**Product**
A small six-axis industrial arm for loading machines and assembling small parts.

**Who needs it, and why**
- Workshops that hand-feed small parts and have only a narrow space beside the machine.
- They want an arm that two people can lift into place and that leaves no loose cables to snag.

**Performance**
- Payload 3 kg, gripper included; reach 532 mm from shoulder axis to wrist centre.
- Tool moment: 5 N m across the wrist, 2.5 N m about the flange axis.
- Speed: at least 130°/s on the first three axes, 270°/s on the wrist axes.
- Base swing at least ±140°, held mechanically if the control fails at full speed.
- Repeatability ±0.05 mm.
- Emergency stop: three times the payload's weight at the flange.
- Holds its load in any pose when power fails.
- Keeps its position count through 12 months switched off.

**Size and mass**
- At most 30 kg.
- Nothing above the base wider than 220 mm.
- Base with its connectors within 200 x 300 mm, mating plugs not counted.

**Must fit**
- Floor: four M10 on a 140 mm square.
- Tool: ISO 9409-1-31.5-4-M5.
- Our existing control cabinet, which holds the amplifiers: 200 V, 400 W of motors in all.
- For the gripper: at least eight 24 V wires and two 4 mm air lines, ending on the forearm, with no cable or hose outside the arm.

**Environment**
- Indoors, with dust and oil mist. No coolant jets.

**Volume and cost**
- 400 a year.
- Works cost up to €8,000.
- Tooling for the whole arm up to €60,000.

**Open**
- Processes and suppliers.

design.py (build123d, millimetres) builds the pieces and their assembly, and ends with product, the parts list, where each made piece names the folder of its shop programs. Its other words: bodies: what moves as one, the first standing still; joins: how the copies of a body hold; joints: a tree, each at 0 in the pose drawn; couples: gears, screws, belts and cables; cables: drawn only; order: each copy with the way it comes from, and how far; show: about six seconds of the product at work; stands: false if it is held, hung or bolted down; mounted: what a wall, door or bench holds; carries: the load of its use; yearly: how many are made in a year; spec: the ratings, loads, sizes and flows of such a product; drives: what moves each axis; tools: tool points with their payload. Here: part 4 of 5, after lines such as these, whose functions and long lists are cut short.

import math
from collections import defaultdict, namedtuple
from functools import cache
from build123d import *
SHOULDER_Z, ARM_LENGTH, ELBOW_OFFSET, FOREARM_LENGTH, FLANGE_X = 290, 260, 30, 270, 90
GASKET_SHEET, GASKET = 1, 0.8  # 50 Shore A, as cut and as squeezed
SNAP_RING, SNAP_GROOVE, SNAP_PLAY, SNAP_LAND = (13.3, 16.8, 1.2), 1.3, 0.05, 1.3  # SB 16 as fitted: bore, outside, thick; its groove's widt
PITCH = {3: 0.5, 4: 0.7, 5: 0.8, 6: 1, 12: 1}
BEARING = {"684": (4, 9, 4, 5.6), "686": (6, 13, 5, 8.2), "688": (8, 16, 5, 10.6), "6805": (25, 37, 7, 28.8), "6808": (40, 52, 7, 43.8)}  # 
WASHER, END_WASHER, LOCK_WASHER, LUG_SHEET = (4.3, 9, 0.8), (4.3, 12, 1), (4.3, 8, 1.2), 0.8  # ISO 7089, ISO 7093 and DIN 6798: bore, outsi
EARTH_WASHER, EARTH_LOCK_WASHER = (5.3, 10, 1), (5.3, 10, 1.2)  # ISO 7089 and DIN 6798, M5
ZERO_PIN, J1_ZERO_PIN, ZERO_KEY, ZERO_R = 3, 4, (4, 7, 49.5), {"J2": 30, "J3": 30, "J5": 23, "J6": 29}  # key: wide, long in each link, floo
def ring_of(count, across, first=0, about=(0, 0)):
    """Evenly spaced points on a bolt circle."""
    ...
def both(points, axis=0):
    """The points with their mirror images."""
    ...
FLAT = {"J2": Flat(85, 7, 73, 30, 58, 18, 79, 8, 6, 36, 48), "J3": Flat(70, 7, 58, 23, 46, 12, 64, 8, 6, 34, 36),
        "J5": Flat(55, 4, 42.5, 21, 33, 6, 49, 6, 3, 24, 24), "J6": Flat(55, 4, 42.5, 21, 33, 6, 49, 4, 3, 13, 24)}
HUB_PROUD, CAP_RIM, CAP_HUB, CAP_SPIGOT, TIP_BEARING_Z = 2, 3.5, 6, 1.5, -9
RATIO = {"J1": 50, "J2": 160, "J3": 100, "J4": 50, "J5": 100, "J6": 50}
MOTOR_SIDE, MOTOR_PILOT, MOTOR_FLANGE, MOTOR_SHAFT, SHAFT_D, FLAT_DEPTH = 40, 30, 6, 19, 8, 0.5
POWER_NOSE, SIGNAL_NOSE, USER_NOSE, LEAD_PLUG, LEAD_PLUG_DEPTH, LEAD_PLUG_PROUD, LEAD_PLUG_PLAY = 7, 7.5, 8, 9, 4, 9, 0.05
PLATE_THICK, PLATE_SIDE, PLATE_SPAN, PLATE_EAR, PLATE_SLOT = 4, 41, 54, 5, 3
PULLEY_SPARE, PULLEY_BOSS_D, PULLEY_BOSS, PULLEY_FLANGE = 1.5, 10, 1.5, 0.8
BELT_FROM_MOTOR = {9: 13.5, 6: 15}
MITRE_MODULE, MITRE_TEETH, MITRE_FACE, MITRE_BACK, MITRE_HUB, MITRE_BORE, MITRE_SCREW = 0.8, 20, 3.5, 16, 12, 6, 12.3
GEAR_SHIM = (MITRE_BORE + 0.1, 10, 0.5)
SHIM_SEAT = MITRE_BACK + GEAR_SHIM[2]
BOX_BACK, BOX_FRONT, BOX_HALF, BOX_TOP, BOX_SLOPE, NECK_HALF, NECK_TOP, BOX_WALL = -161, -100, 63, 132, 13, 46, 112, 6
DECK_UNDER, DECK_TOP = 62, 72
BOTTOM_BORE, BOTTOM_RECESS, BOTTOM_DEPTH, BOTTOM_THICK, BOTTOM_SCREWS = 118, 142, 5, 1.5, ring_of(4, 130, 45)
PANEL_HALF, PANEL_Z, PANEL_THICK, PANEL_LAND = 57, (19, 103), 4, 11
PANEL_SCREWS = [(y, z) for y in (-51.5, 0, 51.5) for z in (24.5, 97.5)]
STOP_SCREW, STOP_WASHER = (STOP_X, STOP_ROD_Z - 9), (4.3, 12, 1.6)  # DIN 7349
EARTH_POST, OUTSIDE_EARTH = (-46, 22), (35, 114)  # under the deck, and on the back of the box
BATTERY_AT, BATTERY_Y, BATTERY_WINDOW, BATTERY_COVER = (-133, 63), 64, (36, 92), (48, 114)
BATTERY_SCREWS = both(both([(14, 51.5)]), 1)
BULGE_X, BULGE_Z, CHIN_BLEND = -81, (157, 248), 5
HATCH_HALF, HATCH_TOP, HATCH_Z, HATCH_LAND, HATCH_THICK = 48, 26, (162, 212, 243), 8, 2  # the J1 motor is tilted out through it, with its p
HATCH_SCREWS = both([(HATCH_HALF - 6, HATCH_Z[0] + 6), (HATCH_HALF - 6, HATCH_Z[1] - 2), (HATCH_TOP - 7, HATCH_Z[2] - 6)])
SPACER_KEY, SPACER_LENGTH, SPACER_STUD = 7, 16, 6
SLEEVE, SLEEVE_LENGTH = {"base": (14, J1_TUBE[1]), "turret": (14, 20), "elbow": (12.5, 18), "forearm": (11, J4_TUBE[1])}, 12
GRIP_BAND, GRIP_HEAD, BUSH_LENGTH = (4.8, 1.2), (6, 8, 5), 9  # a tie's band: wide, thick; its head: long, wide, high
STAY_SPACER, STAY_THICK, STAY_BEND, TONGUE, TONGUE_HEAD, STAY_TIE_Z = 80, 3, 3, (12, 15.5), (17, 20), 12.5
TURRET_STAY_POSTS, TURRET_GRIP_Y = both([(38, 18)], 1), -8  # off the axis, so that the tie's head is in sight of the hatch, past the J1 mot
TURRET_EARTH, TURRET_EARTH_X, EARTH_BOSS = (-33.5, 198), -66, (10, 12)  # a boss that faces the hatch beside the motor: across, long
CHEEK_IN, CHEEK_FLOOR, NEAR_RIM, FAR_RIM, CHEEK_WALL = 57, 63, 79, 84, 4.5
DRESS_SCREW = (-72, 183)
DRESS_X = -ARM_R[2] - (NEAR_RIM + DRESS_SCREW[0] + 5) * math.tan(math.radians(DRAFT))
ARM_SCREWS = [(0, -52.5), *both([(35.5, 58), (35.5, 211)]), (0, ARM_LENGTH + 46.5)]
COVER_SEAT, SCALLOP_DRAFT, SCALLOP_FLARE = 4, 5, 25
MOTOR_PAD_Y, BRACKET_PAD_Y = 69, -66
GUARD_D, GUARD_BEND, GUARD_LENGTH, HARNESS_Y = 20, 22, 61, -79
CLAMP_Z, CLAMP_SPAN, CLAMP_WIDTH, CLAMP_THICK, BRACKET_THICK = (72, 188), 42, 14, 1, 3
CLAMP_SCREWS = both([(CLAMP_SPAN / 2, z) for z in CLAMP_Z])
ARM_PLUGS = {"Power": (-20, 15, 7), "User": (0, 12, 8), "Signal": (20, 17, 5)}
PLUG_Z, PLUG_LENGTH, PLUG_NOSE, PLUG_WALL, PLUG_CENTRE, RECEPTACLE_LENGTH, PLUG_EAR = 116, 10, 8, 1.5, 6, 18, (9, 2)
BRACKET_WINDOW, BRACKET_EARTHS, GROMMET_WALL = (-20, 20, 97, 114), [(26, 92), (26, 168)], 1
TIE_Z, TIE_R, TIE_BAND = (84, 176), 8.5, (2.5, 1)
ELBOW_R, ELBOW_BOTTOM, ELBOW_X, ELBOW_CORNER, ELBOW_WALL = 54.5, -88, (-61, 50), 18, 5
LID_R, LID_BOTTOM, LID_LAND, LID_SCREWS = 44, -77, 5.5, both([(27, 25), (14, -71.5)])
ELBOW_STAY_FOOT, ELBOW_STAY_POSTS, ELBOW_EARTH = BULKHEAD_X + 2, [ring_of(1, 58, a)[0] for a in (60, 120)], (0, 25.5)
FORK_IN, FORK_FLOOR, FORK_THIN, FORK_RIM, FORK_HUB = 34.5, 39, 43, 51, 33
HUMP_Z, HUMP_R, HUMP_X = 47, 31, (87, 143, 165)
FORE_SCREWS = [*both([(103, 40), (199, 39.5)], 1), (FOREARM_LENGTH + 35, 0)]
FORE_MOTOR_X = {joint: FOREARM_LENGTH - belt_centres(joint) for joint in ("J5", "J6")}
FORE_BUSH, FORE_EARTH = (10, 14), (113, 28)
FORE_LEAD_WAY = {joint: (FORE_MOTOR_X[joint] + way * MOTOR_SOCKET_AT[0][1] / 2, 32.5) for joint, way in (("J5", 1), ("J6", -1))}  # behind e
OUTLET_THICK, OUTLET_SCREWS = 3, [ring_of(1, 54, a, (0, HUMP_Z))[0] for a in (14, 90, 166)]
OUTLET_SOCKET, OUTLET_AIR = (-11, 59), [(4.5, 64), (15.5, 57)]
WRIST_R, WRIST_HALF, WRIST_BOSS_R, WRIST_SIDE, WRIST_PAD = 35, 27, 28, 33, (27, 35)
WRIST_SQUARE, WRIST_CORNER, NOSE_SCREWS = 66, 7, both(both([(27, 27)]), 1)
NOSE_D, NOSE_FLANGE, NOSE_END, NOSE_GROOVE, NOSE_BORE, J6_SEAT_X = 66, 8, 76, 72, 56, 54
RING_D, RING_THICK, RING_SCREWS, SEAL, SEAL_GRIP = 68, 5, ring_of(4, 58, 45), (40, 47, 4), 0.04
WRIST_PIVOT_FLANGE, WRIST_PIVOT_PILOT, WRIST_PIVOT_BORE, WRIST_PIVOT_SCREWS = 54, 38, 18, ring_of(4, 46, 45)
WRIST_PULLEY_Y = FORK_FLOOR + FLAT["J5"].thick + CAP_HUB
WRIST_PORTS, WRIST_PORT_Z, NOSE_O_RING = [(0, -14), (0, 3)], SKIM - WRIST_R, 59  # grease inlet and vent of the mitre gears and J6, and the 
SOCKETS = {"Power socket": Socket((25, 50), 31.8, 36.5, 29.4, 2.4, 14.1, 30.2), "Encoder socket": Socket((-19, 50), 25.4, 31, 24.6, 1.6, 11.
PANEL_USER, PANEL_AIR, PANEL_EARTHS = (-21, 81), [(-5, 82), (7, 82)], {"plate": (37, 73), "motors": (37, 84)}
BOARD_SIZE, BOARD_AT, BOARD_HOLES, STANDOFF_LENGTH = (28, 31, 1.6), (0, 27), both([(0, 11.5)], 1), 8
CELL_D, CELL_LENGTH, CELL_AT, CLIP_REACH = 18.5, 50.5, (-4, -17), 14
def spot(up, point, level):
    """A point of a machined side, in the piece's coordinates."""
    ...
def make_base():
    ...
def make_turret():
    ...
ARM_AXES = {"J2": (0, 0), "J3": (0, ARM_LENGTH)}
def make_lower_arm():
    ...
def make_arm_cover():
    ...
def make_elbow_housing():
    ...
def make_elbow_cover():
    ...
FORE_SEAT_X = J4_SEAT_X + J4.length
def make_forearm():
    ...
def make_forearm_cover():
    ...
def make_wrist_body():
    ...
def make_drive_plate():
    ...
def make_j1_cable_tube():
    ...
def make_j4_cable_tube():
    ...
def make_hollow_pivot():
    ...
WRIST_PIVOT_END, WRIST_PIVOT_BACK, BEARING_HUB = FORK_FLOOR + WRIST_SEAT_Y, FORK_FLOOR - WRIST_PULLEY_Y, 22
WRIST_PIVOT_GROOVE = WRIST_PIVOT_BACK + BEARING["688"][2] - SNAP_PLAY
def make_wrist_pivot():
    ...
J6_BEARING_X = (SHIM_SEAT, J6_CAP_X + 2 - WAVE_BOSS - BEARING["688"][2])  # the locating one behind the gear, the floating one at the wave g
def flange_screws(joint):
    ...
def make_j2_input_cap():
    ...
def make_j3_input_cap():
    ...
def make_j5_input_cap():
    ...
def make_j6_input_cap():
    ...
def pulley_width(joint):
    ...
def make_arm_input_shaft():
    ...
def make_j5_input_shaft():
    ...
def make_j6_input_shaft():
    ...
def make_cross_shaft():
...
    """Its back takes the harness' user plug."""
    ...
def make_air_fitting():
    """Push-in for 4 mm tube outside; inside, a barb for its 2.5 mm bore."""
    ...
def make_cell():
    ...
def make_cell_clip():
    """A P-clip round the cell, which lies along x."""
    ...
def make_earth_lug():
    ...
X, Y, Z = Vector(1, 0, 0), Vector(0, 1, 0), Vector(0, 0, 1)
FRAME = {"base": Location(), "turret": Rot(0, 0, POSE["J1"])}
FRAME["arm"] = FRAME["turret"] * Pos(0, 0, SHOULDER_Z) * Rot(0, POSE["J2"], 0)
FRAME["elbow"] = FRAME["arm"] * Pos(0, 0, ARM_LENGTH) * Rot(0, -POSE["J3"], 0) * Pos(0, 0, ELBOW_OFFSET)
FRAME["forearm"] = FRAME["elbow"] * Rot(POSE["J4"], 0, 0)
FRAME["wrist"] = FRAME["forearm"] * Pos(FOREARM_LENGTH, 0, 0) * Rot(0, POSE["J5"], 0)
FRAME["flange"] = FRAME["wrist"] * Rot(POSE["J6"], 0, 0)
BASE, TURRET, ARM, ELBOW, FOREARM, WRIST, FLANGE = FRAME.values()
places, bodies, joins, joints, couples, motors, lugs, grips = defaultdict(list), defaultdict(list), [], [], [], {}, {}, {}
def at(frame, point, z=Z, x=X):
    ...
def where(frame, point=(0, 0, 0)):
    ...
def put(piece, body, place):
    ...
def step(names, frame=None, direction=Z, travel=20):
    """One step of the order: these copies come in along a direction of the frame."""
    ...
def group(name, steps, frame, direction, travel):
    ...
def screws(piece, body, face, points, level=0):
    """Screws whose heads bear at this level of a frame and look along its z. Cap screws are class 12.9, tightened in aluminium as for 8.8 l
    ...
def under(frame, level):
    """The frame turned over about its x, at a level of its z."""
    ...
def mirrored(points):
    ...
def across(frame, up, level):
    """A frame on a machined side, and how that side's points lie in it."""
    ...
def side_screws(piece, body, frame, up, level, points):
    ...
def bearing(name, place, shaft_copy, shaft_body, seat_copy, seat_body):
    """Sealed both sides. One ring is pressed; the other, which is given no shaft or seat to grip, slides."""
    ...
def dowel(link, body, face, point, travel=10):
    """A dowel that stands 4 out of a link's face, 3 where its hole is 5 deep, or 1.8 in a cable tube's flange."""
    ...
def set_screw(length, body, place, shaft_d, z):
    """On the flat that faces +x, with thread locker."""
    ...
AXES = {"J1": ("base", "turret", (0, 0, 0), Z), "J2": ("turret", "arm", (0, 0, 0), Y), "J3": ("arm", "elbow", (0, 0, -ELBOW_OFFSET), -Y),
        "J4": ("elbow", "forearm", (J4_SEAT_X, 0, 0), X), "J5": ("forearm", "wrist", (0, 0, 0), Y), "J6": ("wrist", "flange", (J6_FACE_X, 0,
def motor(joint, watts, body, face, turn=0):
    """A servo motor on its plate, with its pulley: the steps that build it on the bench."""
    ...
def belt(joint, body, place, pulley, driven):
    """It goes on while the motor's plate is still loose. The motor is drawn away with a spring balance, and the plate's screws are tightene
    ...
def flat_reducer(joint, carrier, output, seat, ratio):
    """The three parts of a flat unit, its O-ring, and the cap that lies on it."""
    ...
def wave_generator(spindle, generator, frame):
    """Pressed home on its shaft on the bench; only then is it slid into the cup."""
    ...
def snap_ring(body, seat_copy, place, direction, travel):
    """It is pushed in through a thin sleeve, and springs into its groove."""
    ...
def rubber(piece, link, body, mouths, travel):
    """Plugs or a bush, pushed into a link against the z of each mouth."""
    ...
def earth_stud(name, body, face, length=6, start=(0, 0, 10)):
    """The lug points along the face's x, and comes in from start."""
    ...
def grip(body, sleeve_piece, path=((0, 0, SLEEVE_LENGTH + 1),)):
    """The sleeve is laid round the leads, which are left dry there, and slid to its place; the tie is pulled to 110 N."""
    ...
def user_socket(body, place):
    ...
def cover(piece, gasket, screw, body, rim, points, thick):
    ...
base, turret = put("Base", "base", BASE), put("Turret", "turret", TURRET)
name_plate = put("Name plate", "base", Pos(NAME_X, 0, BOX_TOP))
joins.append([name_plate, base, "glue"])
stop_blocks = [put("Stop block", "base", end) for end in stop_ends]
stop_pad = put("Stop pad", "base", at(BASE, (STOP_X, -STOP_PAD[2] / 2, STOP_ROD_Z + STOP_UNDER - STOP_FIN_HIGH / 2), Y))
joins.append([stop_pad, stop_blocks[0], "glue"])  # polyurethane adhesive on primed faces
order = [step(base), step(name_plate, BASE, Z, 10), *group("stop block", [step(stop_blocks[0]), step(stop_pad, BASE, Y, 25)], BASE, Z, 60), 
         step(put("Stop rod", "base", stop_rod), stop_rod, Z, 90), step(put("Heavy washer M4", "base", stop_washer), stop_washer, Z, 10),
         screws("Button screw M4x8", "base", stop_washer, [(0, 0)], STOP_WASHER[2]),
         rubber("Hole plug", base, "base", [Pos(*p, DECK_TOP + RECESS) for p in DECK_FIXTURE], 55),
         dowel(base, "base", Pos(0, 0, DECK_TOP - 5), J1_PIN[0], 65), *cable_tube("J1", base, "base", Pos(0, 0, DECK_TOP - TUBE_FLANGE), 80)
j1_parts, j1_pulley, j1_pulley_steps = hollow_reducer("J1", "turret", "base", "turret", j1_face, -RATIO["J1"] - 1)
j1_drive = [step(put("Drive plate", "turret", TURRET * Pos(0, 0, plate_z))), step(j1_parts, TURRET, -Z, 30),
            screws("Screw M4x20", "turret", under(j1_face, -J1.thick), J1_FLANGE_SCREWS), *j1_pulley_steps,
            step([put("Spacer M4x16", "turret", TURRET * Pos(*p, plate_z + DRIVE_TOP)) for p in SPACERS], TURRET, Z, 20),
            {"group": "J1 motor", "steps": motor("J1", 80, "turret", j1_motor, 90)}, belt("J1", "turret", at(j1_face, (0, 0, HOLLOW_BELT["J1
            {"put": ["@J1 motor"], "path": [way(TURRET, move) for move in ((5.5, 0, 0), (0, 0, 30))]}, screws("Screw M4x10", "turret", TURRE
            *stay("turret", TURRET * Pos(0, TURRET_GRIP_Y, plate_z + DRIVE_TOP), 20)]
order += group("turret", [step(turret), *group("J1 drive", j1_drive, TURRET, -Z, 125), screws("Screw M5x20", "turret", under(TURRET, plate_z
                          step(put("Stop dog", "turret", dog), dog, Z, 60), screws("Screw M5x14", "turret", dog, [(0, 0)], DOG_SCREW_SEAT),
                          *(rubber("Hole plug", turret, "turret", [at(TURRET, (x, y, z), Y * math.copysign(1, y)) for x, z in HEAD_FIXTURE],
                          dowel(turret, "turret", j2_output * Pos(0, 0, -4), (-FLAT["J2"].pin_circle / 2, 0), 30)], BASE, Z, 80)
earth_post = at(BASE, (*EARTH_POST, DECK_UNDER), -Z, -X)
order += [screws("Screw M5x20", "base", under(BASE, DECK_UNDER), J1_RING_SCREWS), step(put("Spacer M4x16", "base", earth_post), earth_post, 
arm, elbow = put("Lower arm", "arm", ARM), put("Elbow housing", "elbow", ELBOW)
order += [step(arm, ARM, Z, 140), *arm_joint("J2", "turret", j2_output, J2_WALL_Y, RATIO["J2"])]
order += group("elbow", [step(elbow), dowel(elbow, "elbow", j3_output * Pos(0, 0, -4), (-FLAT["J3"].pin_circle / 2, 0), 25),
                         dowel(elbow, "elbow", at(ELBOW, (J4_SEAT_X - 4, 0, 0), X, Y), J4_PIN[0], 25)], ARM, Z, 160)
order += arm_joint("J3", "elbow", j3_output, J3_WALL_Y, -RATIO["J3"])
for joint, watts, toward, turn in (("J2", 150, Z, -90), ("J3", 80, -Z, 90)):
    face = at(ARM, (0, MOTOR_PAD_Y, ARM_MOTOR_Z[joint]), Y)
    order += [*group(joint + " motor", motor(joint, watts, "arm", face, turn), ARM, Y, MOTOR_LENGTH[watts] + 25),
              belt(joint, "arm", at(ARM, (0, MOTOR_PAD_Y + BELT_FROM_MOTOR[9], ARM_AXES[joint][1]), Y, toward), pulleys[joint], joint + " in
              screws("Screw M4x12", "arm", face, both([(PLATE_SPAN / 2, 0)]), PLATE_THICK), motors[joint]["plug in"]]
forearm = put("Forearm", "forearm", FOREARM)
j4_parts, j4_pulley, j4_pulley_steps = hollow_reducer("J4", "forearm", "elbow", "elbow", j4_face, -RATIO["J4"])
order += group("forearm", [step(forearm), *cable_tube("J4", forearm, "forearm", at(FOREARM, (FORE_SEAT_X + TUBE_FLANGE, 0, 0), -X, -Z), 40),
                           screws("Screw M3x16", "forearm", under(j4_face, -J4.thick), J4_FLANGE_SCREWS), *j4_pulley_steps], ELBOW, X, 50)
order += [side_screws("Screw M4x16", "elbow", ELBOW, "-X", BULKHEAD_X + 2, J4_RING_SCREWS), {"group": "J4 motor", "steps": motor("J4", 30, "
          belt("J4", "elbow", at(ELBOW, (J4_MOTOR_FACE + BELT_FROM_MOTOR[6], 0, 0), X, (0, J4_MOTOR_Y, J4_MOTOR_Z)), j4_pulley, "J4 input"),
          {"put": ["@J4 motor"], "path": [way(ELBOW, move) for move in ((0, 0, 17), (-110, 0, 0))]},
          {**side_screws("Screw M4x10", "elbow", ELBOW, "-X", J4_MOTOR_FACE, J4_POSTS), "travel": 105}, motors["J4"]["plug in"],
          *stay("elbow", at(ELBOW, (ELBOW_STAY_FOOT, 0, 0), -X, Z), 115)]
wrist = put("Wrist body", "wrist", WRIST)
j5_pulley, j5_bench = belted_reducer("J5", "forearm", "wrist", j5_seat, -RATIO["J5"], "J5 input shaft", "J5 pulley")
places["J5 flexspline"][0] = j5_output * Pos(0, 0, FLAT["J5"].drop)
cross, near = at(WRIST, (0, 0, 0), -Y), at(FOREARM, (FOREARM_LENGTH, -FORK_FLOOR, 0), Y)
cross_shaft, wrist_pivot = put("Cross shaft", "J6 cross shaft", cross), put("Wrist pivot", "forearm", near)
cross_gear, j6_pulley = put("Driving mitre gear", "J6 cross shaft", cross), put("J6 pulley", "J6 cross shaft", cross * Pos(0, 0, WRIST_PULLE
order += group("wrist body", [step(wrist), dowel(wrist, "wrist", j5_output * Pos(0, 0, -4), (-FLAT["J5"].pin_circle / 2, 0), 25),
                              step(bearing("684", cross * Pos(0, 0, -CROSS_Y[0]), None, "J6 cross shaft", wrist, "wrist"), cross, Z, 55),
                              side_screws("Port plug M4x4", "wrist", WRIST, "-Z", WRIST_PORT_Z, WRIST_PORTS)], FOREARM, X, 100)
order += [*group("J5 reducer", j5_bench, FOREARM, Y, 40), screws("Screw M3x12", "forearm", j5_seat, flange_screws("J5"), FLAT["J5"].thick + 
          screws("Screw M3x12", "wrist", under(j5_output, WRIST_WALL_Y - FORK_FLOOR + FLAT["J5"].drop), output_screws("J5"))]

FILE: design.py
# The pivot is first fitted with the nominal shim. With the nose still off, the gear's back is gauged from the nose's spigot through the wrist's open front, and the shim is changed to suit.
order += group("wrist pivot", [step(wrist_pivot), step(bearing("6805", near * Pos(0, 0, WRIST_PIVOT_END - BEARING["6805"][2]), wrist_pivot, "forearm", None, "wrist"), near, Z, 10),
                               step(bearing("688", near * Pos(0, 0, WRIST_PIVOT_BACK), cross_shaft, "J6 cross shaft", None, "forearm"), near, Z, 25),
                               snap_ring("forearm", wrist_pivot, near * Pos(0, 0, WRIST_PIVOT_GROOVE + SNAP_GROOVE - SNAP_RING[2]), Z, 20),
                               step(cross_shaft, cross, -Z, 35), step(put("Gear shim", "J6 cross shaft", cross * Pos(0, 0, MITRE_BACK)), cross, -Z, 35),
                               step(cross_gear, cross, -Z, 35), set_screw(3, "J6 cross shaft", cross, MITRE_BORE, MITRE_SCREW), step(j6_pulley, cross, Z, 12),
                               set_screw(4, "J6 cross shaft", cross, SHAFT_D, WRIST_PULLEY_Y + PULLEY_BOSS + pulley_width("J6") / 2)], FOREARM, -Y, 75)
order += [screws("Screw M3x8", "forearm", under(near, -CAP_RIM), WRIST_PIVOT_SCREWS), screws("Port plug M4x4", "forearm", under(near, -CAP_RIM), [(ZERO_R["J5"], 0)])]

along, j6_seat, tool = at(WRIST, (0, 0, 0), X, Y), at(WRIST, (J6_SEAT_X, 0, 0), -X, Y), at(FLANGE, (J6_FACE_X, 0, 0), X, Y)
nose, nose_ring, tool_flange = put("Nose", "wrist", along * Pos(0, 0, WRIST_PAD[1])), put("Nose ring", "wrist", along * Pos(0, 0, NOSE_END)), put("Tool flange", "flange", tool)
j6_parts, j6_seal, j6_cap = flat_reducer("J6", "wrist", "flange", j6_seat, -RATIO["J6"])
j6_shaft, j6_gear, lip_seal = put("J6 input shaft", "J6 input", along), put("Driven mitre gear", "J6 input", along), put("Lip seal", "wrist", along * Pos(0, 0, NOSE_END))
joins.append([lip_seal, nose_ring, "press"])
couples.append({"follows": "J6 cross shaft", "drive": "J6 input", "ratio": 1, "between": [cross_gear, j6_gear]})
locating, floating = (bearing("688", along * Pos(0, 0, x), j6_shaft, "J6 input", None, "wrist") for x in J6_BEARING_X)
inner_ring_x, outer_ring_x = SHIM_SEAT + BEARING["688"][2] + SNAP_PLAY, SHIM_SEAT - SNAP_RING[2]
# The driven gear's back is gauged from the nose's flange on the bench, with the shaft drawn toward the mesh, so that its end play can only open it. With the nose on, the backlash is checked at the J6 pulley.
j6_input = [step(j6_cap), snap_ring("wrist", j6_cap, along * Pos(0, 0, inner_ring_x), -Z, 12), step(locating, along, -Z, 10), snap_ring("wrist", j6_cap, along * Pos(0, 0, outer_ring_x), -Z, 5),
            *group("J6 shaft", [step(j6_shaft), step(floating, along, Z, 15), wave_generator(j6_shaft, j6_parts[2], j6_seat)], along, Z, 50),
            step(put("Gear shim", "J6 input", along * Pos(0, 0, MITRE_BACK)), along, -Z, 14), step(j6_gear, along, -Z, 14), set_screw(3, "J6 input", along, MITRE_BORE, MITRE_SCREW)]
order += group("nose", [step(nose), step(j6_parts[:2], j6_seat, Z, 45), step(j6_seal, j6_seat, Z, 20), *group("J6 input", j6_input, j6_seat, Z, 25),
                        screws("Screw M3x12", "wrist", j6_seat, flange_screws("J6"), FLAT["J6"].thick + CAP_RIM),
                        *group("tool flange", [step(tool_flange), dowel(tool_flange, "flange", under(tool, 4), (-FLAT["J6"].pin_circle / 2, 0))], tool, Z, 10),
                        screws("Screw M3x12", "flange", tool, TOOL_SCREWS, TOOL_SCREW_SEAT),
                        *group("nose ring", [step(nose_ring), step(lip_seal, along, -Z, 8)], along, Z, 20), screws("Screw M3x8", "wrist", along, RING_SCREWS, NOSE_END + RING_SEAT),
                        step(put(f"O-ring {NOSE_O_RING}x{O_RING_CORD}", "wrist", along * Pos(0, 0, WRIST_PAD[1] + O_RING_DEPTH / 2)), along, -Z, 35)], along, Z, 40)
order += [screws("White screw M4x16", "wrist", along, NOSE_SCREWS, WRIST_PAD[1] + NOSE_FLANGE)]

# ---- connector plate, with the lower harness on it
panel = at(BASE, (BOX_BACK - GASKET - PANEL_THICK, 0, 0), X, Y)
outer, inner = under(panel, 0), panel * Pos(0, 0, PANEL_THICK)
panel_steps = [step(put("Connector plate", "base", panel)), step([put(name, "base", panel * Pos(*socket.at, 0) * Rot(0, 180, 0)) for name, socket in SOCKETS.items()], outer, Z, 20),
               *(screws("Button screw M3x6", "base", outer, mirrored(socket_screws(name)), socket.thick) for name, socket in SOCKETS.items()),
               *user_socket("base", outer * Pos(PANEL_USER[0], -PANEL_USER[1], 0)), step([put("Air fitting", "base", outer * Pos(*p, 0)) for p in mirrored(PANEL_AIR)], outer, Z, 15),
               *(stud for name, p in PANEL_EARTHS.items() for stud in earth_stud(name, "base", inner * Pos(*p, 0) * Rot(0, 0, 180)))]
order += [step(put("Panel gasket", "base", inner), BASE, -X, 10), *group("connector plate", panel_steps, BASE, -X, 30), screws("Button screw M4x12", "base", outer, mirrored(PANEL_SCREWS))]
# The turret's sleeve comes up the J1 tube on the harness, into a tie that was looped wide on the stay; its tail is pulled through the hatch. The base's tie and lug are reached from below.
order += [*grip("turret", "Turret sleeve", ((-1, 0, 0), (1, -TURRET_GRIP_Y, -40), (0, 0, -190))), *grip("base", "J1 harness bush"),
          *earth_stud("post", "base", earth_post * Pos(0, 0, SPACER_LENGTH), start=(-20, 0, 55)), *earth_stud("turret", "turret", at(TURRET, spot("-X", TURRET_EARTH, TURRET_EARTH_X), -X, Z), 8)]

# ---- harness: bracket, plugs and spring guards in the near cheek. The screws of plugs and earth lugs end flush with the bracket, clear of the cast floor under it.
bracket = at(ARM, (0, BRACKET_PAD_Y, 0), -Y)
deck = bracket * Pos(0, 0, BRACKET_THICK)
GUARD_DROP, GUARD_START = 3, HARNESS_Y + GUARD_BEND
guards = [put("Cable guard", "arm", ARM * place) for place in (Pos(0, GUARD_START, -GUARD_DROP), Pos(0, GUARD_START, ARM_LENGTH + GUARD_DROP) * Rot(0, 180, 0))]
clamps = [put("Guard clamp", "arm", deck * Pos(0, z, 0)) for z in CLAMP_Z]
joins += [[clamp, guard, "clamp"] for clamp, guard in zip(clamps, guards)]
plug_pairs = [[put(f"Harness {half} {kind.lower()}", "arm", deck * Pos(x, PLUG_Z, 0)) for half in ("socket", "plug")] for kind, (x, _, _) in ARM_PLUGS.items()]
ties = [put("Cable tie", "arm", deck * Pos(0, z, 0)) for z in TIE_Z]
harness_bracket = put("Harness bracket", "arm", bracket)
joins += [[tie, harness_bracket, "tie"] for tie in ties]
order += [*group("bracket", [step(harness_bracket), rubber("Window grommet", harness_bracket, "arm", [bracket], 5)], bracket, Z, 25),
          step(guards, bracket, Z, 35), step(clamps, bracket, Z, 30), screws("Screw M4x12", "arm", deck, CLAMP_SCREWS, CLAMP_THICK),
          *(step(pair, bracket, Z, 25) for pair in plug_pairs), screws("Button screw M3x5", "arm", deck, PLUG_SCREWS, PLUG_EAR[1]), {"put": ties, "in_place": "tied"},
          *(stud for name, p in zip(("arm in", "arm out"), BRACKET_EARTHS) for stud in earth_stud(name, "arm", deck * Pos(*p, 0) * Rot(0, 0, 180), 5))]

# ---- the upper harness is tied down through the forearm's empty motor windows and the elbow's open back; then the wrist motors go in
order += [*grip("forearm", "J4 harness bush"), *grip("elbow", "Elbow sleeve"), *earth_stud("elbow", "elbow", at(ELBOW, spot("-X", ELBOW_EARTH, ELBOW_STAY_FOOT - STAY_SPACER - STAY_THICK), -X, Y * 4 - Z * 3))]
# The wrist motors' plugs pass the bare holes in the cheeks; then the slit bushes are laid round their leads and pushed in.
order += [rubber("Lead bush", forearm, "forearm", [at(FOREARM, spot("+Y", FORE_LEAD_WAY[joint], 0) + out * (FORK_IN - 2.5), out)], 25) for joint, out in (("J5", -Y), ("J6", Y))]
for joint, out, pulley, driven in (("J5", Y, j5_pulley, "J5 input"), ("J6", -Y, j6_pulley, "J6 cross shaft")):
    face = at(FOREARM, X * FORE_MOTOR_X[joint] + out * FORK_FLOOR, out, Z)
    order += [*group(joint + " motor", motor(joint, 30, "forearm", face), face, Z, 95),
              belt(joint, "forearm", at(FOREARM, X * FOREARM_LENGTH + out * (FORK_FLOOR + BELT_FROM_MOTOR[6]), out, -X), pulley, driven),
              screws("Screw M4x10", "forearm", face, both([(PLATE_SPAN / 2, 0)]), PLATE_THICK)]
order += [motors["J5"]["plug in"], motors["J6"]["plug in"], *earth_stud("forearm", "forearm", at(FOREARM, spot("+Y", FORE_EARTH, FORK_FLOOR), Y, -Z), 8)]

# ---- outlet on the forearm's hump
outlet = at(FOREARM, (HUMP_X[2] + GASKET, 0, 0), X, Y)
outlet_steps = [step(put("Outlet plate", "forearm", outlet)), *user_socket("forearm", outlet * Pos(*OUTLET_SOCKET, OUTLET_THICK)),
                step([put("Air fitting", "forearm", outlet * Pos(*p, OUTLET_THICK)) for p in OUTLET_AIR], outlet, Z, 15)]
order += [step(put("Outlet gasket", "forearm", outlet * Pos(0, 0, -GASKET)), outlet, Z, 40), *group("outlet plate", outlet_steps, outlet, Z, 40),
          screws("Brass screw M3x8", "forearm", outlet, OUTLET_SCREWS, OUTLET_THICK)]

# ---- battery cover: cell and board come out with it. The new cell is plugged in before the old one is taken off.
battery = at(BASE, (BATTERY_AT[0], BATTERY_Y + GASKET + PANEL_THICK, BATTERY_AT[1]), -Y)
tray = battery * Pos(0, 0, PANEL_THICK)
board, cell = tray * Pos(*BOARD_AT, STANDOFF_LENGTH), tray * Pos(*CELL_AT, 0) * Rot(0, 0, 90)
cell_copy, clip = put("Backup cell", "base", at(cell, (0, 0, CELL_D / 2 + 1), X, Y)), put("Cell clip", "base", cell)
joins.append([clip, cell_copy, "clamp"])
battery_steps = [step(put("Battery cover", "base", battery)), step([put("Spacer M3x8", "base", tray * Pos(*p, 0)) for p in BOARD_POSTS], tray, Z, 10), step(put("Battery board", "base", board), tray, Z, 15),
                 screws("Button screw M3x6", "base", board, BOARD_HOLES, BOARD_SIZE[2]), *group("cell", [step(clip), step(cell_copy, cell, X, 40)], tray, Z, 20),
                 screws("Button screw M3x6", "base", tray, [CLIP_SCREW], 2)]
order += [step(put("Battery gasket", "base", tray), BASE, Y, 10), *group("battery cover", battery_steps, BASE, Y, 30), screws("Button screw M4x12", "base", under(battery, 0), BATTERY_SCREWS)]

# ---- outside earth terminal, on bare metal: the user's lug goes between the two plain washers
terminal = at(BASE, spot("-X", OUTSIDE_EARTH, BOX_BACK), -X, Y)
for piece, (_, _, thick) in (("Lock washer M5", EARTH_LOCK_WASHER), *[("Washer M5", EARTH_WASHER)] * 2):
    order += [step(put(piece, "base", terminal), terminal, Z, 10)]
    terminal *= Pos(0, 0, thick)
order += [screws("Earth screw M5x12", "base", terminal, [(0, 0)])]

# ---- covers
bottom = under(BASE, BOTTOM_DEPTH)
hatch, lid = at(TURRET, (BULGE_X, 0, 0), -X, -Y), at(ELBOW, (ELBOW_X[0], 0, 0), -X, -Y)
dress = across(ARM, "-X", DRESS_X)
order += [*cover("Bottom cover", "Bottom gasket", "Button screw M4x8", "base", bottom, BOTTOM_SCREWS, BOTTOM_THICK),
          *cover("Turret cover", "Turret gasket", "Cover screw M4x8", "turret", hatch, HATCH_SCREWS, HATCH_THICK),
          *cover("Elbow cover", "Elbow gasket", "Cover screw M4x12", "elbow", lid, LID_SCREWS, COVER_SEAT),
          step(put("Washer M4", "arm", dress[0] * Pos(*dress[1]([DRESS_SCREW])[0], 0)), ARM, -X, 10), side_screws("Screw M4x6", "arm", ARM, "-X", DRESS_X - WASHER[2], [DRESS_SCREW])]
for rim in (at(ARM, (0, -NEAR_RIM, 0), -Y), at(ARM, (0, FAR_RIM, 0), Y, -X)):
    order += cover("Arm cover", "Arm gasket", "Cover screw M4x12", "arm", rim, ARM_SCREWS, COVER_SEAT)
for out in (-Y, Y):
    order += cover("Forearm cover", "Forearm gasket", "Cover screw M3x10", "forearm", at(FOREARM, out * FORK_RIM, out), FORE_SCREWS, COVER_SEAT)


# ================================================================ harness
# Rails; all but the backup come from the controller's cabinet through the sockets on the connector plate:
#   motor power  200 V three-phase from each axis' amplifier, 4.5 A peak for 150 W, 2.8 A for 80 W and 1.3 A for 30 W, on 0.3 mm2 cores: power socket -> J1 to J3 power leads (3 phases and earth);
#                power trunk (9 phases and earth) -> power plug in the arm -> J4 to J6 power leads. Nothing of lower voltage shares these plugs or braids. Fuses and overload trips are in the cabinet.
#                The 18 phases take 18 of the socket's 37 size 20 contacts.
#   encoders     5 V, 0.15 A each, and a serial pair to each amplifier, on 0.14 mm2 cores: encoder socket -> J1 to J3 signal leads; signal trunk (14 cores) -> signal plug in the arm -> J4 to J6 signal leads
#   brakes       24 V, 0.25 A each, from the cabinet's brake relays, on two more cores of each signal lead
#   backup       3.6 V, 0.3 mA, from the cell through the battery board to the encoder socket, and on in each signal lead; a diode bars charging, and 100 ohms hold a short to 35 mA.
#                The cell lasts 13000 hours switched off, two years of one shift. The board's lead has a loop that lets the battery cover come 100 off.
#   user         24 V, 1 A on ten cores: connector plate -> user plug in the arm -> outlet on the forearm; beside it two air lines, 4 x 2.5, for 5 bar
#   earth        1.5 mm2 from each of the power socket's two size 16 contacts: one to a stud on the connector plate, one to the post in the base, and on from lug to lug, through no plug:
#                turret, arm bracket, elbow stay, forearm; 0.03 ohm in all. The motors' four earth cores (1.2 mm2) leave their braids behind the socket, for one lug on the plate's second stud.
#                An M5 terminal on the back of the base takes the user's own earth wire.
# The stop button, guard and enabling switch open the cabinet's contactor, which cuts motor power and lets the brakes fall. There is no fan.
# No lead has a jacket: each is a bunch of greased, fine-stranded ETFE cores (1.1 across for power, 0.8 for signals) in an open braid, so that the cores slide on each other as it twists.
# The harness is tied down on both sides of every joint: in rubber sleeves to the cradles of the J1 and J4 tubes and to the two stays, and to the bracket in the arm. Over J1 and J4 it lies in a slack bow.
# It is made and tested on the bench in two halves, each with its guard on. The lower goes up from the base and the upper in from the arm; their plugs pass the J1 and J4 tubes one after another.
# It runs through the J1 and J4 belts: unplugged, with its ties cut and its earth lugs lifted, its ends are drawn back to the turret's hatch or the elbow's cover, where a new belt goes over them.
cables = []


def cable(d, finish, corners):
    """Straight runs between (body, point) corners, each bent at 3.1 diameters or at the radius that follows it."""
    points, through = [Vector(where(FRAME[c[0]], c[1])) for c in corners], []

    def mark(k, point, heading):
        if not through or (point - Vector(through[-1][1])).length > 1:
            through.append([corners[k][0], [round(v, 2) for v in point], [round(v, 4) for v in heading]])

    for k, point in enumerate(points):
        before, after = ((points[j + 1] - points[j]).normalized() for j in (max(k - 1, 0), min(k, len(points) - 2)))
        turn = math.radians(before.get_angle(after))
        radius = corners[k][2] if len(corners[k]) > 2 else 3.1 * d
        reach = radius * math.tan(turn / 2)
        if reach < 1:
            mark(k, point, (before + after).normalized())
            continue
        mark(k, point - before * reach, before)
        if turn > 0.9:
            mark(k, point + (after - before).normalized() * radius * (1 / math.cos(turn / 2) - 1), (before + after).normalized())
        mark(k, point + after * reach, after)
    cables.append({"d": d, "finish": finish, "through": through})


def socket_end(body, joint, which, lead_in):
    """The last two corners of a motor's lead."""
    socket = FRAME[body].inverse() * motors[joint]["plugs"][which]
    return [(body, where(socket, (0, 0, out))) for out in (lead_in, 0)]


def under_deck(x, lane):
    a, b = J1_PACKED[lane]
    return "base", (x, b, BASE_RUN_Z - a)


def into_tube(lane):
    """From the floor of the base through its tie, the J1 tube, the slack bow and the turret's tie."""
    a, b = J1_PACKED[lane]
    return [(*under_deck(a, lane), 22 + a), ("base", (a, b, DECK_TOP)), *(("turret", (a + x, b + y, z)) for x, y, z in J1_BOW)]


def up_the_base(start, lane):
    return [("base", start), ("base", (start[0] + 11, *start[1:])), under_deck(-80, lane), *into_tube(lane)]


def over_stay(lane, z):
    a, b = J1_PACKED[lane]
    return "turret", (a, b + TURRET_GRIP_Y, z)


def through_shoulder(a, b):
    return [("turret", (a, b, SHOULDER_Z + b - GUARD_DROP), 24 + b), ("arm", (a, HARNESS_Y + b, b - GUARD_DROP), GUARD_BEND - b), ("arm", (a, HARNESS_Y + b, TIE_Z[0]))]


def to_the_arm(start, lane):
    return [*up_the_base(start, lane), over_stay(lane, 230), ("turret", (*LOOSE[lane], 257)), *through_shoulder(*LOOSE[lane])]


def on_bracket(x, height, z):
    return "arm", (x, BRACKET_PAD_Y - BRACKET_THICK - height, z)


def through_elbow(a, b):
    return [("arm", (a, HARNESS_Y + b, TIE_Z[1])), ("arm", (a, HARNESS_Y + b, ARM_LENGTH + GUARD_DROP - b), GUARD_BEND - b)]


def from_pivot(a, b, y, x=None):
    return "elbow", (a if x is None else x, y, GUARD_DROP - ELBOW_OFFSET - b)


def in_sleeve(lane, x):
    a, b = ELBOW_PACKED[lane]
    return "elbow", (x, b, -a)


def in_cradle(lane, x):
    a, b = FORE_PACKED[lane]
    return "forearm", (x, b, -a)


def through_j4(lane):
    """From the elbow's tie over the slack bow to the forearm's."""
    a, b = FORE_PACKED[lane]
    return [*(in_sleeve(lane, x) for x in J4_BOW_X[:2]), ("elbow", (J4_BOW_X[2], b, BOW - a)), ("elbow", (J4_BOW_X[3], b, -a)), in_cradle(lane, FORE_SEAT_X)]


def round_the_stay(lane):
    """From the elbow's pivot back past the stay, and round into its sleeve."""
    a, b = LOOSE[lane]
    turn = math.dist(from_pivot(a, b, a - 25, 0)[1], in_sleeve(lane, 0)[1]) / 2
    x = J4_BOW_X[0] - 2 - turn
    return [*through_elbow(a, b), (*from_pivot(a, b, a - 25), 18 + a), (*from_pivot(a, b, a - 25, x), turn), (*in_sleeve(lane, x), turn), *through_j4(lane)]

def back_through_stay(lane):
    """What ends in the elbow passes the sleeve the other way."""
    a, b = LOOSE[lane]
    return [*through_elbow(a, b), from_pivot(a, b, 10 - a), ("elbow", (a - 2, 10 - a, -a)), in_sleeve(lane, J4_BOW_X[1])]


BOW, BASE_RUN_Z, J4_BOW_X, RISE_X = 9, 30, (-51, -34, 0, 27), 118.5
J1_BOW = [(0, 0, 146), (-BOW, TURRET_GRIP_Y / 2, 178), (0, TURRET_GRIP_Y, 210)]
# Each lead's place in the bundle: loose in the arm, and packed under the ties, where the bundles are 14.2, 12.8 and 11.2 across.
LOOSE = {"Power trunk": (-5.3, -1.2), "Power J2": (-4.6, 3.2), "Power J3": (4.4, 2.8), "Power J4": (-4.2, 4.6), "Power J5": (-5.6, -2.4), "Power J6": (-4, 1.2),
         "Signal trunk": (5.3, -1.4), "Signal J2": (-1.2, 5.9), "Signal J3": (0.6, 2.3), "Signal J4": (4.2, 4.6), "Signal J5": (5.6, -2.4), "Signal J6": (4, 1.2),
         "user": (0, -1.6), "air 1": (2.1, -5.4), "air 2": (-2.1, -5.4), "earth": (2.4, 6.2), "elbow earth": (0, 5.8)}
J1_PACKED = {"Power trunk": (-4.3, -1.8), "Power J1": (-3, 4.6), "Power J2": (-1.9, 1.6), "Power J3": (4.7, 2.8), "Signal trunk": (4.9, -0.9), "Signal J1": (-5.1, 2.1), "Signal J2": (0, 5.5), "Signal J3": (1.5, 2.7),
             "user": (0.7, -0.8), "air 1": (2.7, -4.3), "air 2": (-1.2, -4.9), "earth": (2.8, 5.2)}
ELBOW_PACKED = {"Power J4": (-2.7, 4), "Power J5": (-4.7, -1.2), "Power J6": (-2.2, 0.8), "Signal J4": (2.6, 4.1), "Signal J5": (4.5, -1.6), "Signal J6": (4.5, 1.6),
                "user": (1.3, -0.1), "air 1": (1.8, -4), "air 2": (-2.2, -3.8), "earth": (-0.1, 2.8), "elbow earth": (0, 5.2)}
FORE_PACKED = {"Power J5": (-4, 0.1), "Power J6": (-2.6, 3), "Signal J5": (4, 0.1), "Signal J6": (2.6, 3), "user": (0, 0.5), "air 1": (2, -3), "air 2": (-2, -3), "earth": (0, 4)}
LEAD_D, USER_D, AIR_D, EARTH_D, CORE_D = 3.2, 4, 4, 2.4, 1.1
PANEL_X, SOCKET_TOP = BOX_BACK - GASKET - PANEL_THICK, PLUG_Z + RECEPTACLE_END
SOCKET_PINS = {name: [(PANEL_X + SOCKET_BACK, *p) for p in ring_of(6, socket.back - 12, 180, socket.at)] for name, socket in SOCKETS.items()}
LEADS = [(4.8, "black rubber", "Power socket", "Power"), (4.2, "grey rubber", "Encoder socket", "Signal")]  # trunk across, finish, socket, plug pair
for which, (trunk, finish, name, pair) in enumerate(LEADS):
    x, pins = ARM_PLUGS[pair][0], dict(zip(("trunk", "J3", "J2", "J1"), SOCKET_PINS[name]))
    a, b = LOOSE[lane := pair + " trunk"]
    cable(trunk, finish, [*to_the_arm(pins["trunk"], lane)[:-1], on_bracket(a, GUARD_D / 2 - b, TIE_Z[0] + 5), on_bracket(x, GUARD_D / 2 - b, PLUG_Z - 15),
                          on_bracket(x, PLUG_CENTRE, PLUG_Z - 4), on_bracket(x, PLUG_CENTRE, PLUG_Z)])
    for joint, body in zip(AXES, ("turret", "arm", "arm", "elbow", "forearm", "forearm")):
        lane, (over, end) = f"{pair} {joint}", socket_end(body, joint, which, 12)
        u, v, w = over[1]
        if joint == "J1":
            run = [*up_the_base(pins[joint], lane), over_stay(lane, w)]
        elif joint in ARM_AXES:
            (a, b), dive = LOOSE[lane], min(w, BRACKET_WINDOW[3] - 4.5)
            run = [*to_the_arm(pins[joint], lane)[:-1], on_bracket(a, GUARD_D / 2 - b, TIE_Z[0] + 3), on_bracket(u, GUARD_D / 2 - b, dive), (body, (u, -CHEEK_FLOOR + 3, dive))]
        else:
            (a, b), start = LOOSE[lane], x * {"J4": 0.75, "J5": 1.25, "J6": 1}[joint]
            run = [on_bracket(start, PLUG_CENTRE, SOCKET_TOP), on_bracket(start, PLUG_CENTRE, SOCKET_TOP + 6), on_bracket(a, GUARD_D / 2 - b, TIE_Z[1] - 6)]
            if joint == "J4":
                run += [*back_through_stay(lane), in_sleeve(lane, u)]
            else:
                (middle, z), out = FORE_LEAD_WAY[joint], math.copysign(1, v)
                ahead = math.copysign(1, u - middle)
                rise, hole, y, z = RISE_X - 2.5 + 3 * which, middle + 1.7 * ahead, out * (19 - 2 * ahead), z + 2.5
                run += [*round_the_stay(lane), in_cradle(lane, rise), *((body, p) for p in ((rise, y, z), (hole, y, z), (hole, v, z)))]
        cable(LEAD_D, finish, [*run, over, end])


def to_outlet(outlet, back, lane, y):
    """It rises behind the J6 motor at y."""
    return [*round_the_stay(lane), in_cradle(lane, RISE_X), *(("forearm", p) for p in ((RISE_X, y, 30), (RISE_X + 11, *outlet), (HUMP_X[2] + GASKET + OUTLET_THICK - back, *outlet)))]


USER_END, user_height = USER_BACK + LEAD_PLUG_PROUD, GUARD_D / 2 - LOOSE["user"][1]
cable(USER_D, "black rubber", [*to_the_arm((PANEL_X + USER_END, *PANEL_USER), "user"), on_bracket(0, user_height, PLUG_Z - 15), on_bracket(0, PLUG_CENTRE, PLUG_Z - 4), on_bracket(0, PLUG_CENTRE, PLUG_Z)])
cable(USER_D, "black rubber", [on_bracket(0, PLUG_CENTRE, SOCKET_TOP), on_bracket(0, PLUG_CENTRE, SOCKET_TOP + 4), on_bracket(0, user_height, SOCKET_TOP + 16), *to_outlet(OUTLET_SOCKET, USER_END, "user", 3)])
for inlet, outlet_at, lane, y in zip(PANEL_AIR, OUTLET_AIR, ("air 1", "air 2"), (-11, -3)):
    cable(AIR_D, "blue plastic", [*to_the_arm((PANEL_X + AIR_BACK, *inlet), lane), *to_outlet(outlet_at, AIR_BACK, lane, y)])

BOARD_PLUGS = {"cell": (9, 5), "spare": (9, -5), "encoders": (-9, -5)}
BATTERY_LOOP = [(-142, -35, 100), (-128, -35, 100), (-128, 25, 100), (-116, 25, 100), (-116, -20, 85)]
for finish, shift in (("red plastic", -1), ("black plastic", 1)):
    plugs = {name: [("base", where(board, (u + shift, v, out))) for out in (BOARD_SIZE[2], 16)] for name, (u, v) in BOARD_PLUGS.items()}
    x, y, z = SOCKET_PINS["Encoder socket"][5]
    cable(1.2, finish, [*(("base", where(cell, (CELL_LENGTH / 2 - 3, -shift, CELL_D + out))) for out in (1, 6)), *plugs["cell"][::-1]])
    cable(1.2, finish, [*plugs["encoders"], *(("base", (u, v, w + shift)) for u, v, w in (*BATTERY_LOOP, (x + 12, y, z), (x, y, z)))])


def from_lug(name, *steps, shift=0):
    """An earth wire's corners: the mouth of a lug, then points about it in the lug's own frame. A lug that passes the earth on takes two wires side by side."""
    body, face = lugs[name]
    lug = FRAME[body].inverse() * face * Pos(13, shift * EARTH_D / 2, 2)
    return [(body, where(lug, point)) for point in ((0, 0, 0), *steps)]


to_post, to_plate = SOCKET_PINS["Power socket"][4:]
turret_in, turret_out = from_lug("turret", (24, 0, 0), (24, 0, -50), shift=1), from_lug("turret", (24, 0, 0), (24, 0, -88), shift=-1)
for corners in (
    [*from_lug("plate", (8, 0, 0), (8, 0, 18)), ("base", (to_plate[0] + 12, *to_plate[1:])), ("base", to_plate)],
    [*from_lug("post", (26, 0, 0), shift=1), ("base", (-115, 32, 30)), ("base", (to_post[0] + 16, *to_post[1:])), ("base", to_post)],
    [*from_lug("post", (11, 0, 0), shift=-1), under_deck(-70, "earth"), *into_tube("earth"), over_stay("earth", 235), ("turret", (-18, 3, 235)), *turret_in[::-1]],
    [*turret_out, ("turret", (20, LOOSE["earth"][1], 238)), ("turret", (*LOOSE["earth"], 254)), *through_shoulder(*LOOSE["earth"]), *from_lug("arm in", (13 - LOOSE["earth"][0], 0, 1.8))[::-1]],
    [*from_lug("arm out", (13, 0, 2.2)), *back_through_stay("elbow earth"), in_sleeve("elbow earth", -61), *from_lug("elbow", (8, 0, 0), (8, 0, 22), shift=1)[::-1]],
    [*from_lug("elbow", (11, 0, 0), (11, 0, 25), shift=-1), in_sleeve("earth", -64), *through_j4("earth"), in_cradle("earth", FORE_EARTH[0] + 1.5), *from_lug("forearm", (15, 0, 0))[::-1]],
):
    cable(EARTH_D, "green plastic", corners)
for (x, y, z), (u, v) in zip(SOCKET_PINS["Power socket"], ring_of(4, 1.6, 45)):
    cable(CORE_D, "green plastic", [*from_lug("motors", (8 + u, v, u), (8 + u, v, 24 + u)), *(("base", p) for p in ((x + 18, y + 3, z + 12), (x + 2, y + 3, z + 7), (x + 2, y, z)))])


def copies(piece, shape):
    return [place * shape for place in places[piece]]


if __name__ == "__main__":
    assembly = Compound(children=[
        *copies("Base", make_base()),  # Base
        *copies("Turret", make_turret()),  # Turret
        *copies("Name plate", make_name_plate()),  # Name plate
        *copies("Stop block", make_stop_block()),  # Stop block
        *copies("Stop pad", make_stop_pad()),  # Stop pad
        *copies("Stop rod", make_stop_rod()),  # Stop rod
        *copies("Heavy washer M4", make_washer(*STOP_WASHER)),  # Heavy washer M4
        *copies("Hole plug", make_hole_plug()),  # Hole plug
        *copies("J1 harness bush", make_harness_bush(*SLEEVE["base"])),  # J1 harness bush
        *copies("Dowel 3x8", make_dowel()),  # Dowel 3x8
        *copies("J1 cable tube", make_j1_cable_tube()),  # J1 cable tube
        *copies("J1 flexspline", make_hollow_flexspline("J1")),  # J1 flexspline
        *copies("J1 circular spline", make_hollow_spline("J1")),  # J1 circular spline
        *copies("J1 wave generator", make_hollow_wave_generator("J1")),  # J1 wave generator
        *copies("J1 pulley", make_driven_pulley("J1")),  # J1 pulley
        *copies("Drive plate", make_drive_plate()),  # Drive plate
        *copies("Spacer M4x16", make_spacer(4, SPACER_KEY, SPACER_LENGTH, SPACER_STUD)),  # Spacer M4x16
        *copies("Motor 80 W stator", make_motor_stator(80)),  # Motor 80 W stator
        *copies("Motor 80 W rotor", make_motor_rotor(80)),  # Motor 80 W rotor
        *copies("Motor 80 W brake", make_motor_brake(80)),  # Motor 80 W brake
        *copies("Motor 80 W encoder", make_motor_encoder(80)),  # Motor 80 W encoder
        *copies("Motor pulley 9 mm", make_motor_pulley(9)),  # Motor pulley 9 mm
        *copies("Lead plug", make_lead_plug()),  # Lead plug
        *copies("Signal plug", make_round_plug(SIGNAL_NOSE)),  # Signal plug
        *copies("User plug", make_round_plug(USER_NOSE)),  # User plug
        *copies("Motor plate", make_motor_plate()),  # Motor plate
        *copies("J1 belt", make_belt("J1")),  # J1 belt
        *copies("Spacer M4x80", make_spacer(4, SPACER_KEY, STAY_SPACER, SPACER_STUD)),  # Spacer M4x80
        *copies("Turret stay", make_turret_stay()),  # Turret stay
        *copies("Elbow stay", make_elbow_stay()),  # Elbow stay
        *copies("Stop dog", make_stop_dog()),  # Stop dog
        *copies("Earth lug", make_earth_lug()),  # Earth lug
        *copies("Lock washer M4", make_washer(*LOCK_WASHER)),  # Lock washer M4
        *copies("Lower arm", make_lower_arm()),  # Lower arm
        *copies("Elbow housing", make_elbow_housing()),  # Elbow housing
        *copies("J2 circular spline", make_circular_spline("J2")),  # J2 circular spline
        *copies("J2 flexspline", make_flexspline("J2")),  # J2 flexspline
        *copies("J2 wave generator", make_wave_generator("J2")),  # J2 wave generator
        *copies("O-ring 62x1.5", make_o_ring(cap_o_ring("J2"))),  # O-ring 62x1.5
        *copies("J2 input cap", make_j2_input_cap()),  # J2 input cap
        *copies("Arm input shaft", make_arm_input_shaft()),  # Arm input shaft
        *copies("Arm pulley", make_driven_pulley("J2")),  # Arm pulley
        *copies("Hollow pivot", make_hollow_pivot()),  # Hollow pivot
        *copies("J3 circular spline", make_circular_spline("J3")),  # J3 circular spline
        *copies("J3 flexspline", make_flexspline("J3")),  # J3 flexspline
        *copies("J3 wave generator", make_wave_generator("J3")),  # J3 wave generator
        *copies("O-ring 50x1.5", make_o_ring(cap_o_ring("J3"))),  # O-ring 50x1.5
        *copies("J3 input cap", make_j3_input_cap()),  # J3 input cap
        *copies("Motor 150 W stator", make_motor_stator(150)),  # Motor 150 W stator
        *copies("Motor 150 W rotor", make_motor_rotor(150)),  # Motor 150 W rotor
        *copies("Motor 150 W brake", make_motor_brake(150)),  # Motor 150 W brake
        *copies("Motor 150 W encoder", make_motor_encoder(150)),  # Motor 150 W encoder
        *copies("Large washer M4", make_washer(*END_WASHER)),  # Large washer M4
        *copies("J2 belt", make_belt("J2")),  # J2 belt
        *copies("J3 belt", make_belt("J3")),  # J3 belt
        *copies("Forearm", make_forearm()),  # Forearm
        *copies("J4 flexspline", make_hollow_flexspline("J4")),  # J4 flexspline
        *copies("J4 circular spline", make_hollow_spline("J4")),  # J4 circular spline
        *copies("J4 wave generator", make_hollow_wave_generator("J4")),  # J4 wave generator
        *copies("J4 pulley", make_driven_pulley("J4")),  # J4 pulley
        *copies("J4 harness bush", make_harness_bush(*SLEEVE["forearm"])),  # J4 harness bush
        *copies("J4 cable tube", make_j4_cable_tube()),  # J4 cable tube
        *copies("Motor 30 W stator", make_motor_stator(30)),  # Motor 30 W stator
        *copies("Motor 30 W rotor", make_motor_rotor(30)),  # Motor 30 W rotor
        *copies("Motor 30 W brake", make_motor_brake(30)),  # Motor 30 W brake
        *copies("Motor 30 W encoder", make_motor_encoder(30)),  # Motor 30 W encoder
        *copies("Motor pulley 6 mm", make_motor_pulley(6)),  # Motor pulley 6 mm
        *copies("J4 belt", make_belt("J4")),  # J4 belt
        *copies("Wrist body", make_wrist_body()),  # Wrist body
        *copies("J5 circular spline", make_circular_spline("J5")),  # J5 circular spline
        *copies("J5 flexspline", make_flexspline("J5")),  # J5 flexspline
        *copies("J5 wave generator", make_wave_generator("J5")),  # J5 wave generator
        *copies("O-ring 37x1.5", make_o_ring(cap_o_ring("J5"))),  # O-ring 37x1.5
        *copies("J5 input cap", make_j5_input_cap()),  # J5 input cap
        *copies("J5 input shaft", make_j5_input_shaft()),  # J5 input shaft
        *copies("J5 pulley", make_driven_pulley("J5")),  # J5 pulley
        *copies("Cross shaft", make_cross_shaft()),  # Cross shaft
        *copies("Wrist pivot", make_wrist_pivot()),  # Wrist pivot

        *copies("Driving mitre gear", make_mitre_gear(0)),  # Driving mitre gear
        *copies("Gear shim", make_washer(*GEAR_SHIM)),  # Gear shim
        *copies("Snap ring", make_snap_ring()),  # Snap ring
        *copies("J6 pulley", make_driven_pulley("J6")),  # J6 pulley
        *copies("Nose", make_nose()),  # Nose
        *copies("Nose ring", make_nose_ring()),  # Nose ring
        *copies("Tool flange", make_tool_flange()),  # Tool flange
        *copies("J6 circular spline", make_circular_spline("J6")),  # J6 circular spline
        *copies("J6 flexspline", make_flexspline("J6")),  # J6 flexspline
        *copies("J6 wave generator", make_wave_generator("J6")),  # J6 wave generator
        *copies("J6 input cap", make_j6_input_cap()),  # J6 input cap
        *copies("J6 input shaft", make_j6_input_shaft()),  # J6 input shaft
        *copies("Driven mitre gear", make_mitre_gear(180 / MITRE_TEETH)),  # Driven mitre gear
        *copies("Lip seal", make_lip_seal()),  # Lip seal
        *copies("O-ring 59x1.5", make_o_ring(NOSE_O_RING)),  # O-ring 59x1.5
        *copies("J5 belt", make_belt("J5")),  # J5 belt
        *copies("J6 belt", make_belt("J6")),  # J6 belt
        *copies("Cable guard", make_cable_guard()),  # Cable guard
        *copies("Guard clamp", make_guard_clamp()),  # Guard clamp
        *copies("Harness socket power", make_harness_socket("Power")),  # Harness socket power
        *copies("Harness plug power", make_harness_plug("Power")),  # Harness plug power
        *copies("Harness socket user", make_harness_socket("User")),  # Harness socket user
        *copies("Harness plug user", make_harness_plug("User")),  # Harness plug user
        *copies("Harness socket signal", make_harness_socket("Signal")),  # Harness socket signal
        *copies("Harness plug signal", make_harness_plug("Signal")),  # Harness plug signal
        *copies("Cable tie", make_cable_tie()),  # Cable tie
        *copies("Base tie", make_grip_tie("base")),  # Base tie
        *copies("Turret tie", make_grip_tie("turret")),  # Turret tie
        *copies("Elbow tie", make_grip_tie("elbow")),  # Elbow tie
        *copies("Forearm tie", make_grip_tie("forearm")),  # Forearm tie
        *copies("Turret sleeve", make_harness_bush(*SLEEVE["turret"])),  # Turret sleeve
        *copies("Elbow sleeve", make_harness_bush(*SLEEVE["elbow"])),  # Elbow sleeve
        *copies("Lead bush", make_harness_bush(*FORE_BUSH, BUSH_LENGTH)),  # Lead bush
        *copies("Window grommet", make_window_grommet()),  # Window grommet
        *copies("Harness bracket", make_harness_bracket()),  # Harness bracket
        *copies("Outlet gasket", make_outlet_gasket()),  # Outlet gasket
        *copies("Outlet plate", make_outlet_plate()),  # Outlet plate
        *copies("User socket", make_user_socket()),  # User socket
        *copies("Air fitting", make_air_fitting()),  # Air fitting
        *copies("Backup cell", make_cell()),  # Backup cell
        *copies("Cell clip", make_cell_clip()),  # Cell clip
        *copies("Connector plate", make_connector_plate()),  # Connector plate
        *copies("Power socket", make_panel_socket("Power socket")),  # Power socket
        *copies("Encoder socket", make_panel_socket("Encoder socket")),  # Encoder socket
        *copies("Spacer M3x8", make_spacer(3, 5.5, STANDOFF_LENGTH, 4)),  # Spacer M3x8
        *copies("Battery board", make_battery_board()),  # Battery board
        *copies("Battery cover", make_battery_cover()),  # Battery cover
        *copies("Battery gasket", make_battery_gasket()),  # Battery gasket
        *copies("Lock washer M5", make_washer(*EARTH_LOCK_WASHER)),  # Lock washer M5
        *copies("Washer M5", make_washer(*EARTH_WASHER)),  # Washer M5
        *copies("Earth screw M5x12", make_screw(5, 12)),  # Earth screw M5x12
        *copies("Panel gasket", make_panel_gasket()),  # Panel gasket
        *copies("Bottom gasket", make_bottom_gasket()),  # Bottom gasket
        *copies("Bottom cover", make_bottom_cover()),  # Bottom cover
        *copies("Turret gasket", make_turret_gasket()),  # Turret gasket
        *copies("Turret cover", make_turret_cover()),  # Turret cover
        *copies("Elbow gasket", make_elbow_gasket()),  # Elbow gasket
        *copies("Elbow cover", make_elbow_cover()),  # Elbow cover
        *copies("Washer M4", make_washer(*WASHER)),  # Washer M4
        *copies("Arm gasket", make_arm_gasket()),  # Arm gasket
        *copies("Arm cover", make_arm_cover()),  # Arm cover
        *copies("Forearm gasket", make_forearm_gasket()),  # Forearm gasket
        *copies("Forearm cover", make_forearm_cover()),  # Forearm cover
        *copies("Bearing 6805 inner ring", make_inner_ring("6805")),  # Bearing 6805 inner ring
        *copies("Bearing 6805 outer ring", make_outer_ring("6805")),  # Bearing 6805 outer ring
        *copies("Bearing 6808 inner ring", make_pivot_inner_ring()),  # Bearing 6808 inner ring
        *copies("Bearing 6808 outer ring", make_pivot_outer_ring()),  # Bearing 6808 outer ring
        *copies("Bearing 684 inner ring", make_inner_ring("684")),  # Bearing 684 inner ring
        *copies("Bearing 684 outer ring", make_outer_ring("684")),  # Bearing 684 outer ring
        *copies("Bearing 686 inner ring", make_inner_ring("686")),  # Bearing 686 inner ring
        *copies("Bearing 686 outer ring", make_outer_ring("686")),  # Bearing 686 outer ring
        *copies("Bearing 688 inner ring", make_inner_ring("688")),  # Bearing 688 inner ring
        *copies("Bearing 688 outer ring", make_outer_ring("688")),  # Bearing 688 outer ring
        *copies("Brass screw M3x8", make_screw(3, 8, button=True)),  # Brass screw M3x8
        *copies("Button screw M3x5", make_screw(3, 5, button=True)),  # Button screw M3x5
        *copies("Button screw M3x6", make_screw(3, 6, button=True)),  # Button screw M3x6
        *copies("Button screw M4x12", make_screw(4, 12, button=True)),  # Button screw M4x12
        *copies("Button screw M4x5", make_screw(4, 5, button=True)),  # Button screw M4x5
        *copies("Button screw M4x6", make_screw(4, 6, button=True)),  # Button screw M4x6
        *copies("Button screw M4x8", make_screw(4, 8, button=True)),  # Button screw M4x8
        *copies("Cover screw M3x10", make_screw(3, 10, button=True)),  # Cover screw M3x10
        *copies("Cover screw M4x12", make_screw(4, 12, button=True)),  # Cover screw M4x12
        *copies("Cover screw M4x8", make_screw(4, 8, button=True)),  # Cover screw M4x8
        *copies("Port plug M3x4", make_screw(3, 4, button=True)),  # Port plug M3x4
        *copies("Port plug M4x4", make_screw(4, 4, button=True)),  # Port plug M4x4
        *copies("Screw M3x12", make_screw(3, 12)),  # Screw M3x12
        *copies("Screw M3x16", make_screw(3, 16)),  # Screw M3x16
        *copies("Screw M3x8", make_screw(3, 8)),  # Screw M3x8
        *copies("Screw M4x10", make_screw(4, 10)),  # Screw M4x10
        *copies("Screw M4x12", make_screw(4, 12)),  # Screw M4x12
        *copies("Screw M4x16", make_screw(4, 16)),  # Screw M4x16
        *copies("Screw M4x20", make_screw(4, 20)),  # Screw M4x20
        *copies("Screw M4x6", make_screw(4, 6)),  # Screw M4x6
        *copies("Screw M5x14", make_screw(5, 14)),  # Screw M5x14
        *copies("Screw M5x20", make_screw(5, 20)),  # Screw M5x20
        *copies("Screw M6x16", make_screw(6, 16)),  # Screw M6x16
        *copies("Set screw M3x3", make_set_screw(3)),  # Set screw M3x3
        *copies("Set screw M3x4", make_set_screw(4)),  # Set screw M3x4
        *copies("White screw M4x16", make_screw(4, 16)),  # White screw M4x16
    ])

WHITE, GREY, ZINC = "#f1f1ec paint", "#8b8b92 paint", "zinc steel"
MADE = [  # pieces, material, finish; the base and the five links are heat treated to T6
    (["Base"], "aluminium A356", GREY),
    (["Turret", "Lower arm", "Arm cover", "Elbow housing", "Elbow cover", "Forearm", "Forearm cover", "Wrist body"], "aluminium A356", WHITE),
    (["Nose"], "aluminium 6061-T6", WHITE),
    (["J2 input cap", "J3 input cap", "J5 input cap", "J6 input cap"], "aluminium 6061-T6", "aluminium"),
    (["Drive plate", "Hollow pivot", "Wrist pivot", "Arm input shaft", "J5 input shaft", "J6 input shaft", "Cross shaft"], "steel C45", "blackened steel"),
    (["Nose ring", "Tool flange"], "steel C45", "brass"),
    (["Stop dog"], "steel C45", WHITE),
    (["Stop block"], "steel C45", ZINC),
    (["J1 cable tube", "J4 cable tube"], "acetal (POM)", "white plastic"),
    (["Motor plate", "Bottom cover", "Connector plate", "Battery cover", "Harness bracket", "Turret stay", "Elbow stay"], "mild steel S235", ZINC),
    (["Outlet plate"], "mild steel S235", "brass"),
    (["Turret cover"], "mild steel S235", WHITE),
    (["Name plate"], "aluminium 5052-H32", "black paint"),
    (["Arm gasket", "Forearm gasket", "Elbow gasket", "Turret gasket", "Panel gasket", "Battery gasket", "Bottom gasket", "Outlet gasket"], "rubber NBR", "dark grey rubber"),
    (["Battery board"], "FR4", "green plastic"),
]
pieces = {name: {"folder": name.lower().replace(" ", "_"), "material": material, "finish": finish} for names, material, finish in MADE for name in names}


def thread(male, d, start, end):
    return {"male": male, "d": d, "pitch": PITCH[d], "from": list(start), "to": list(end)}
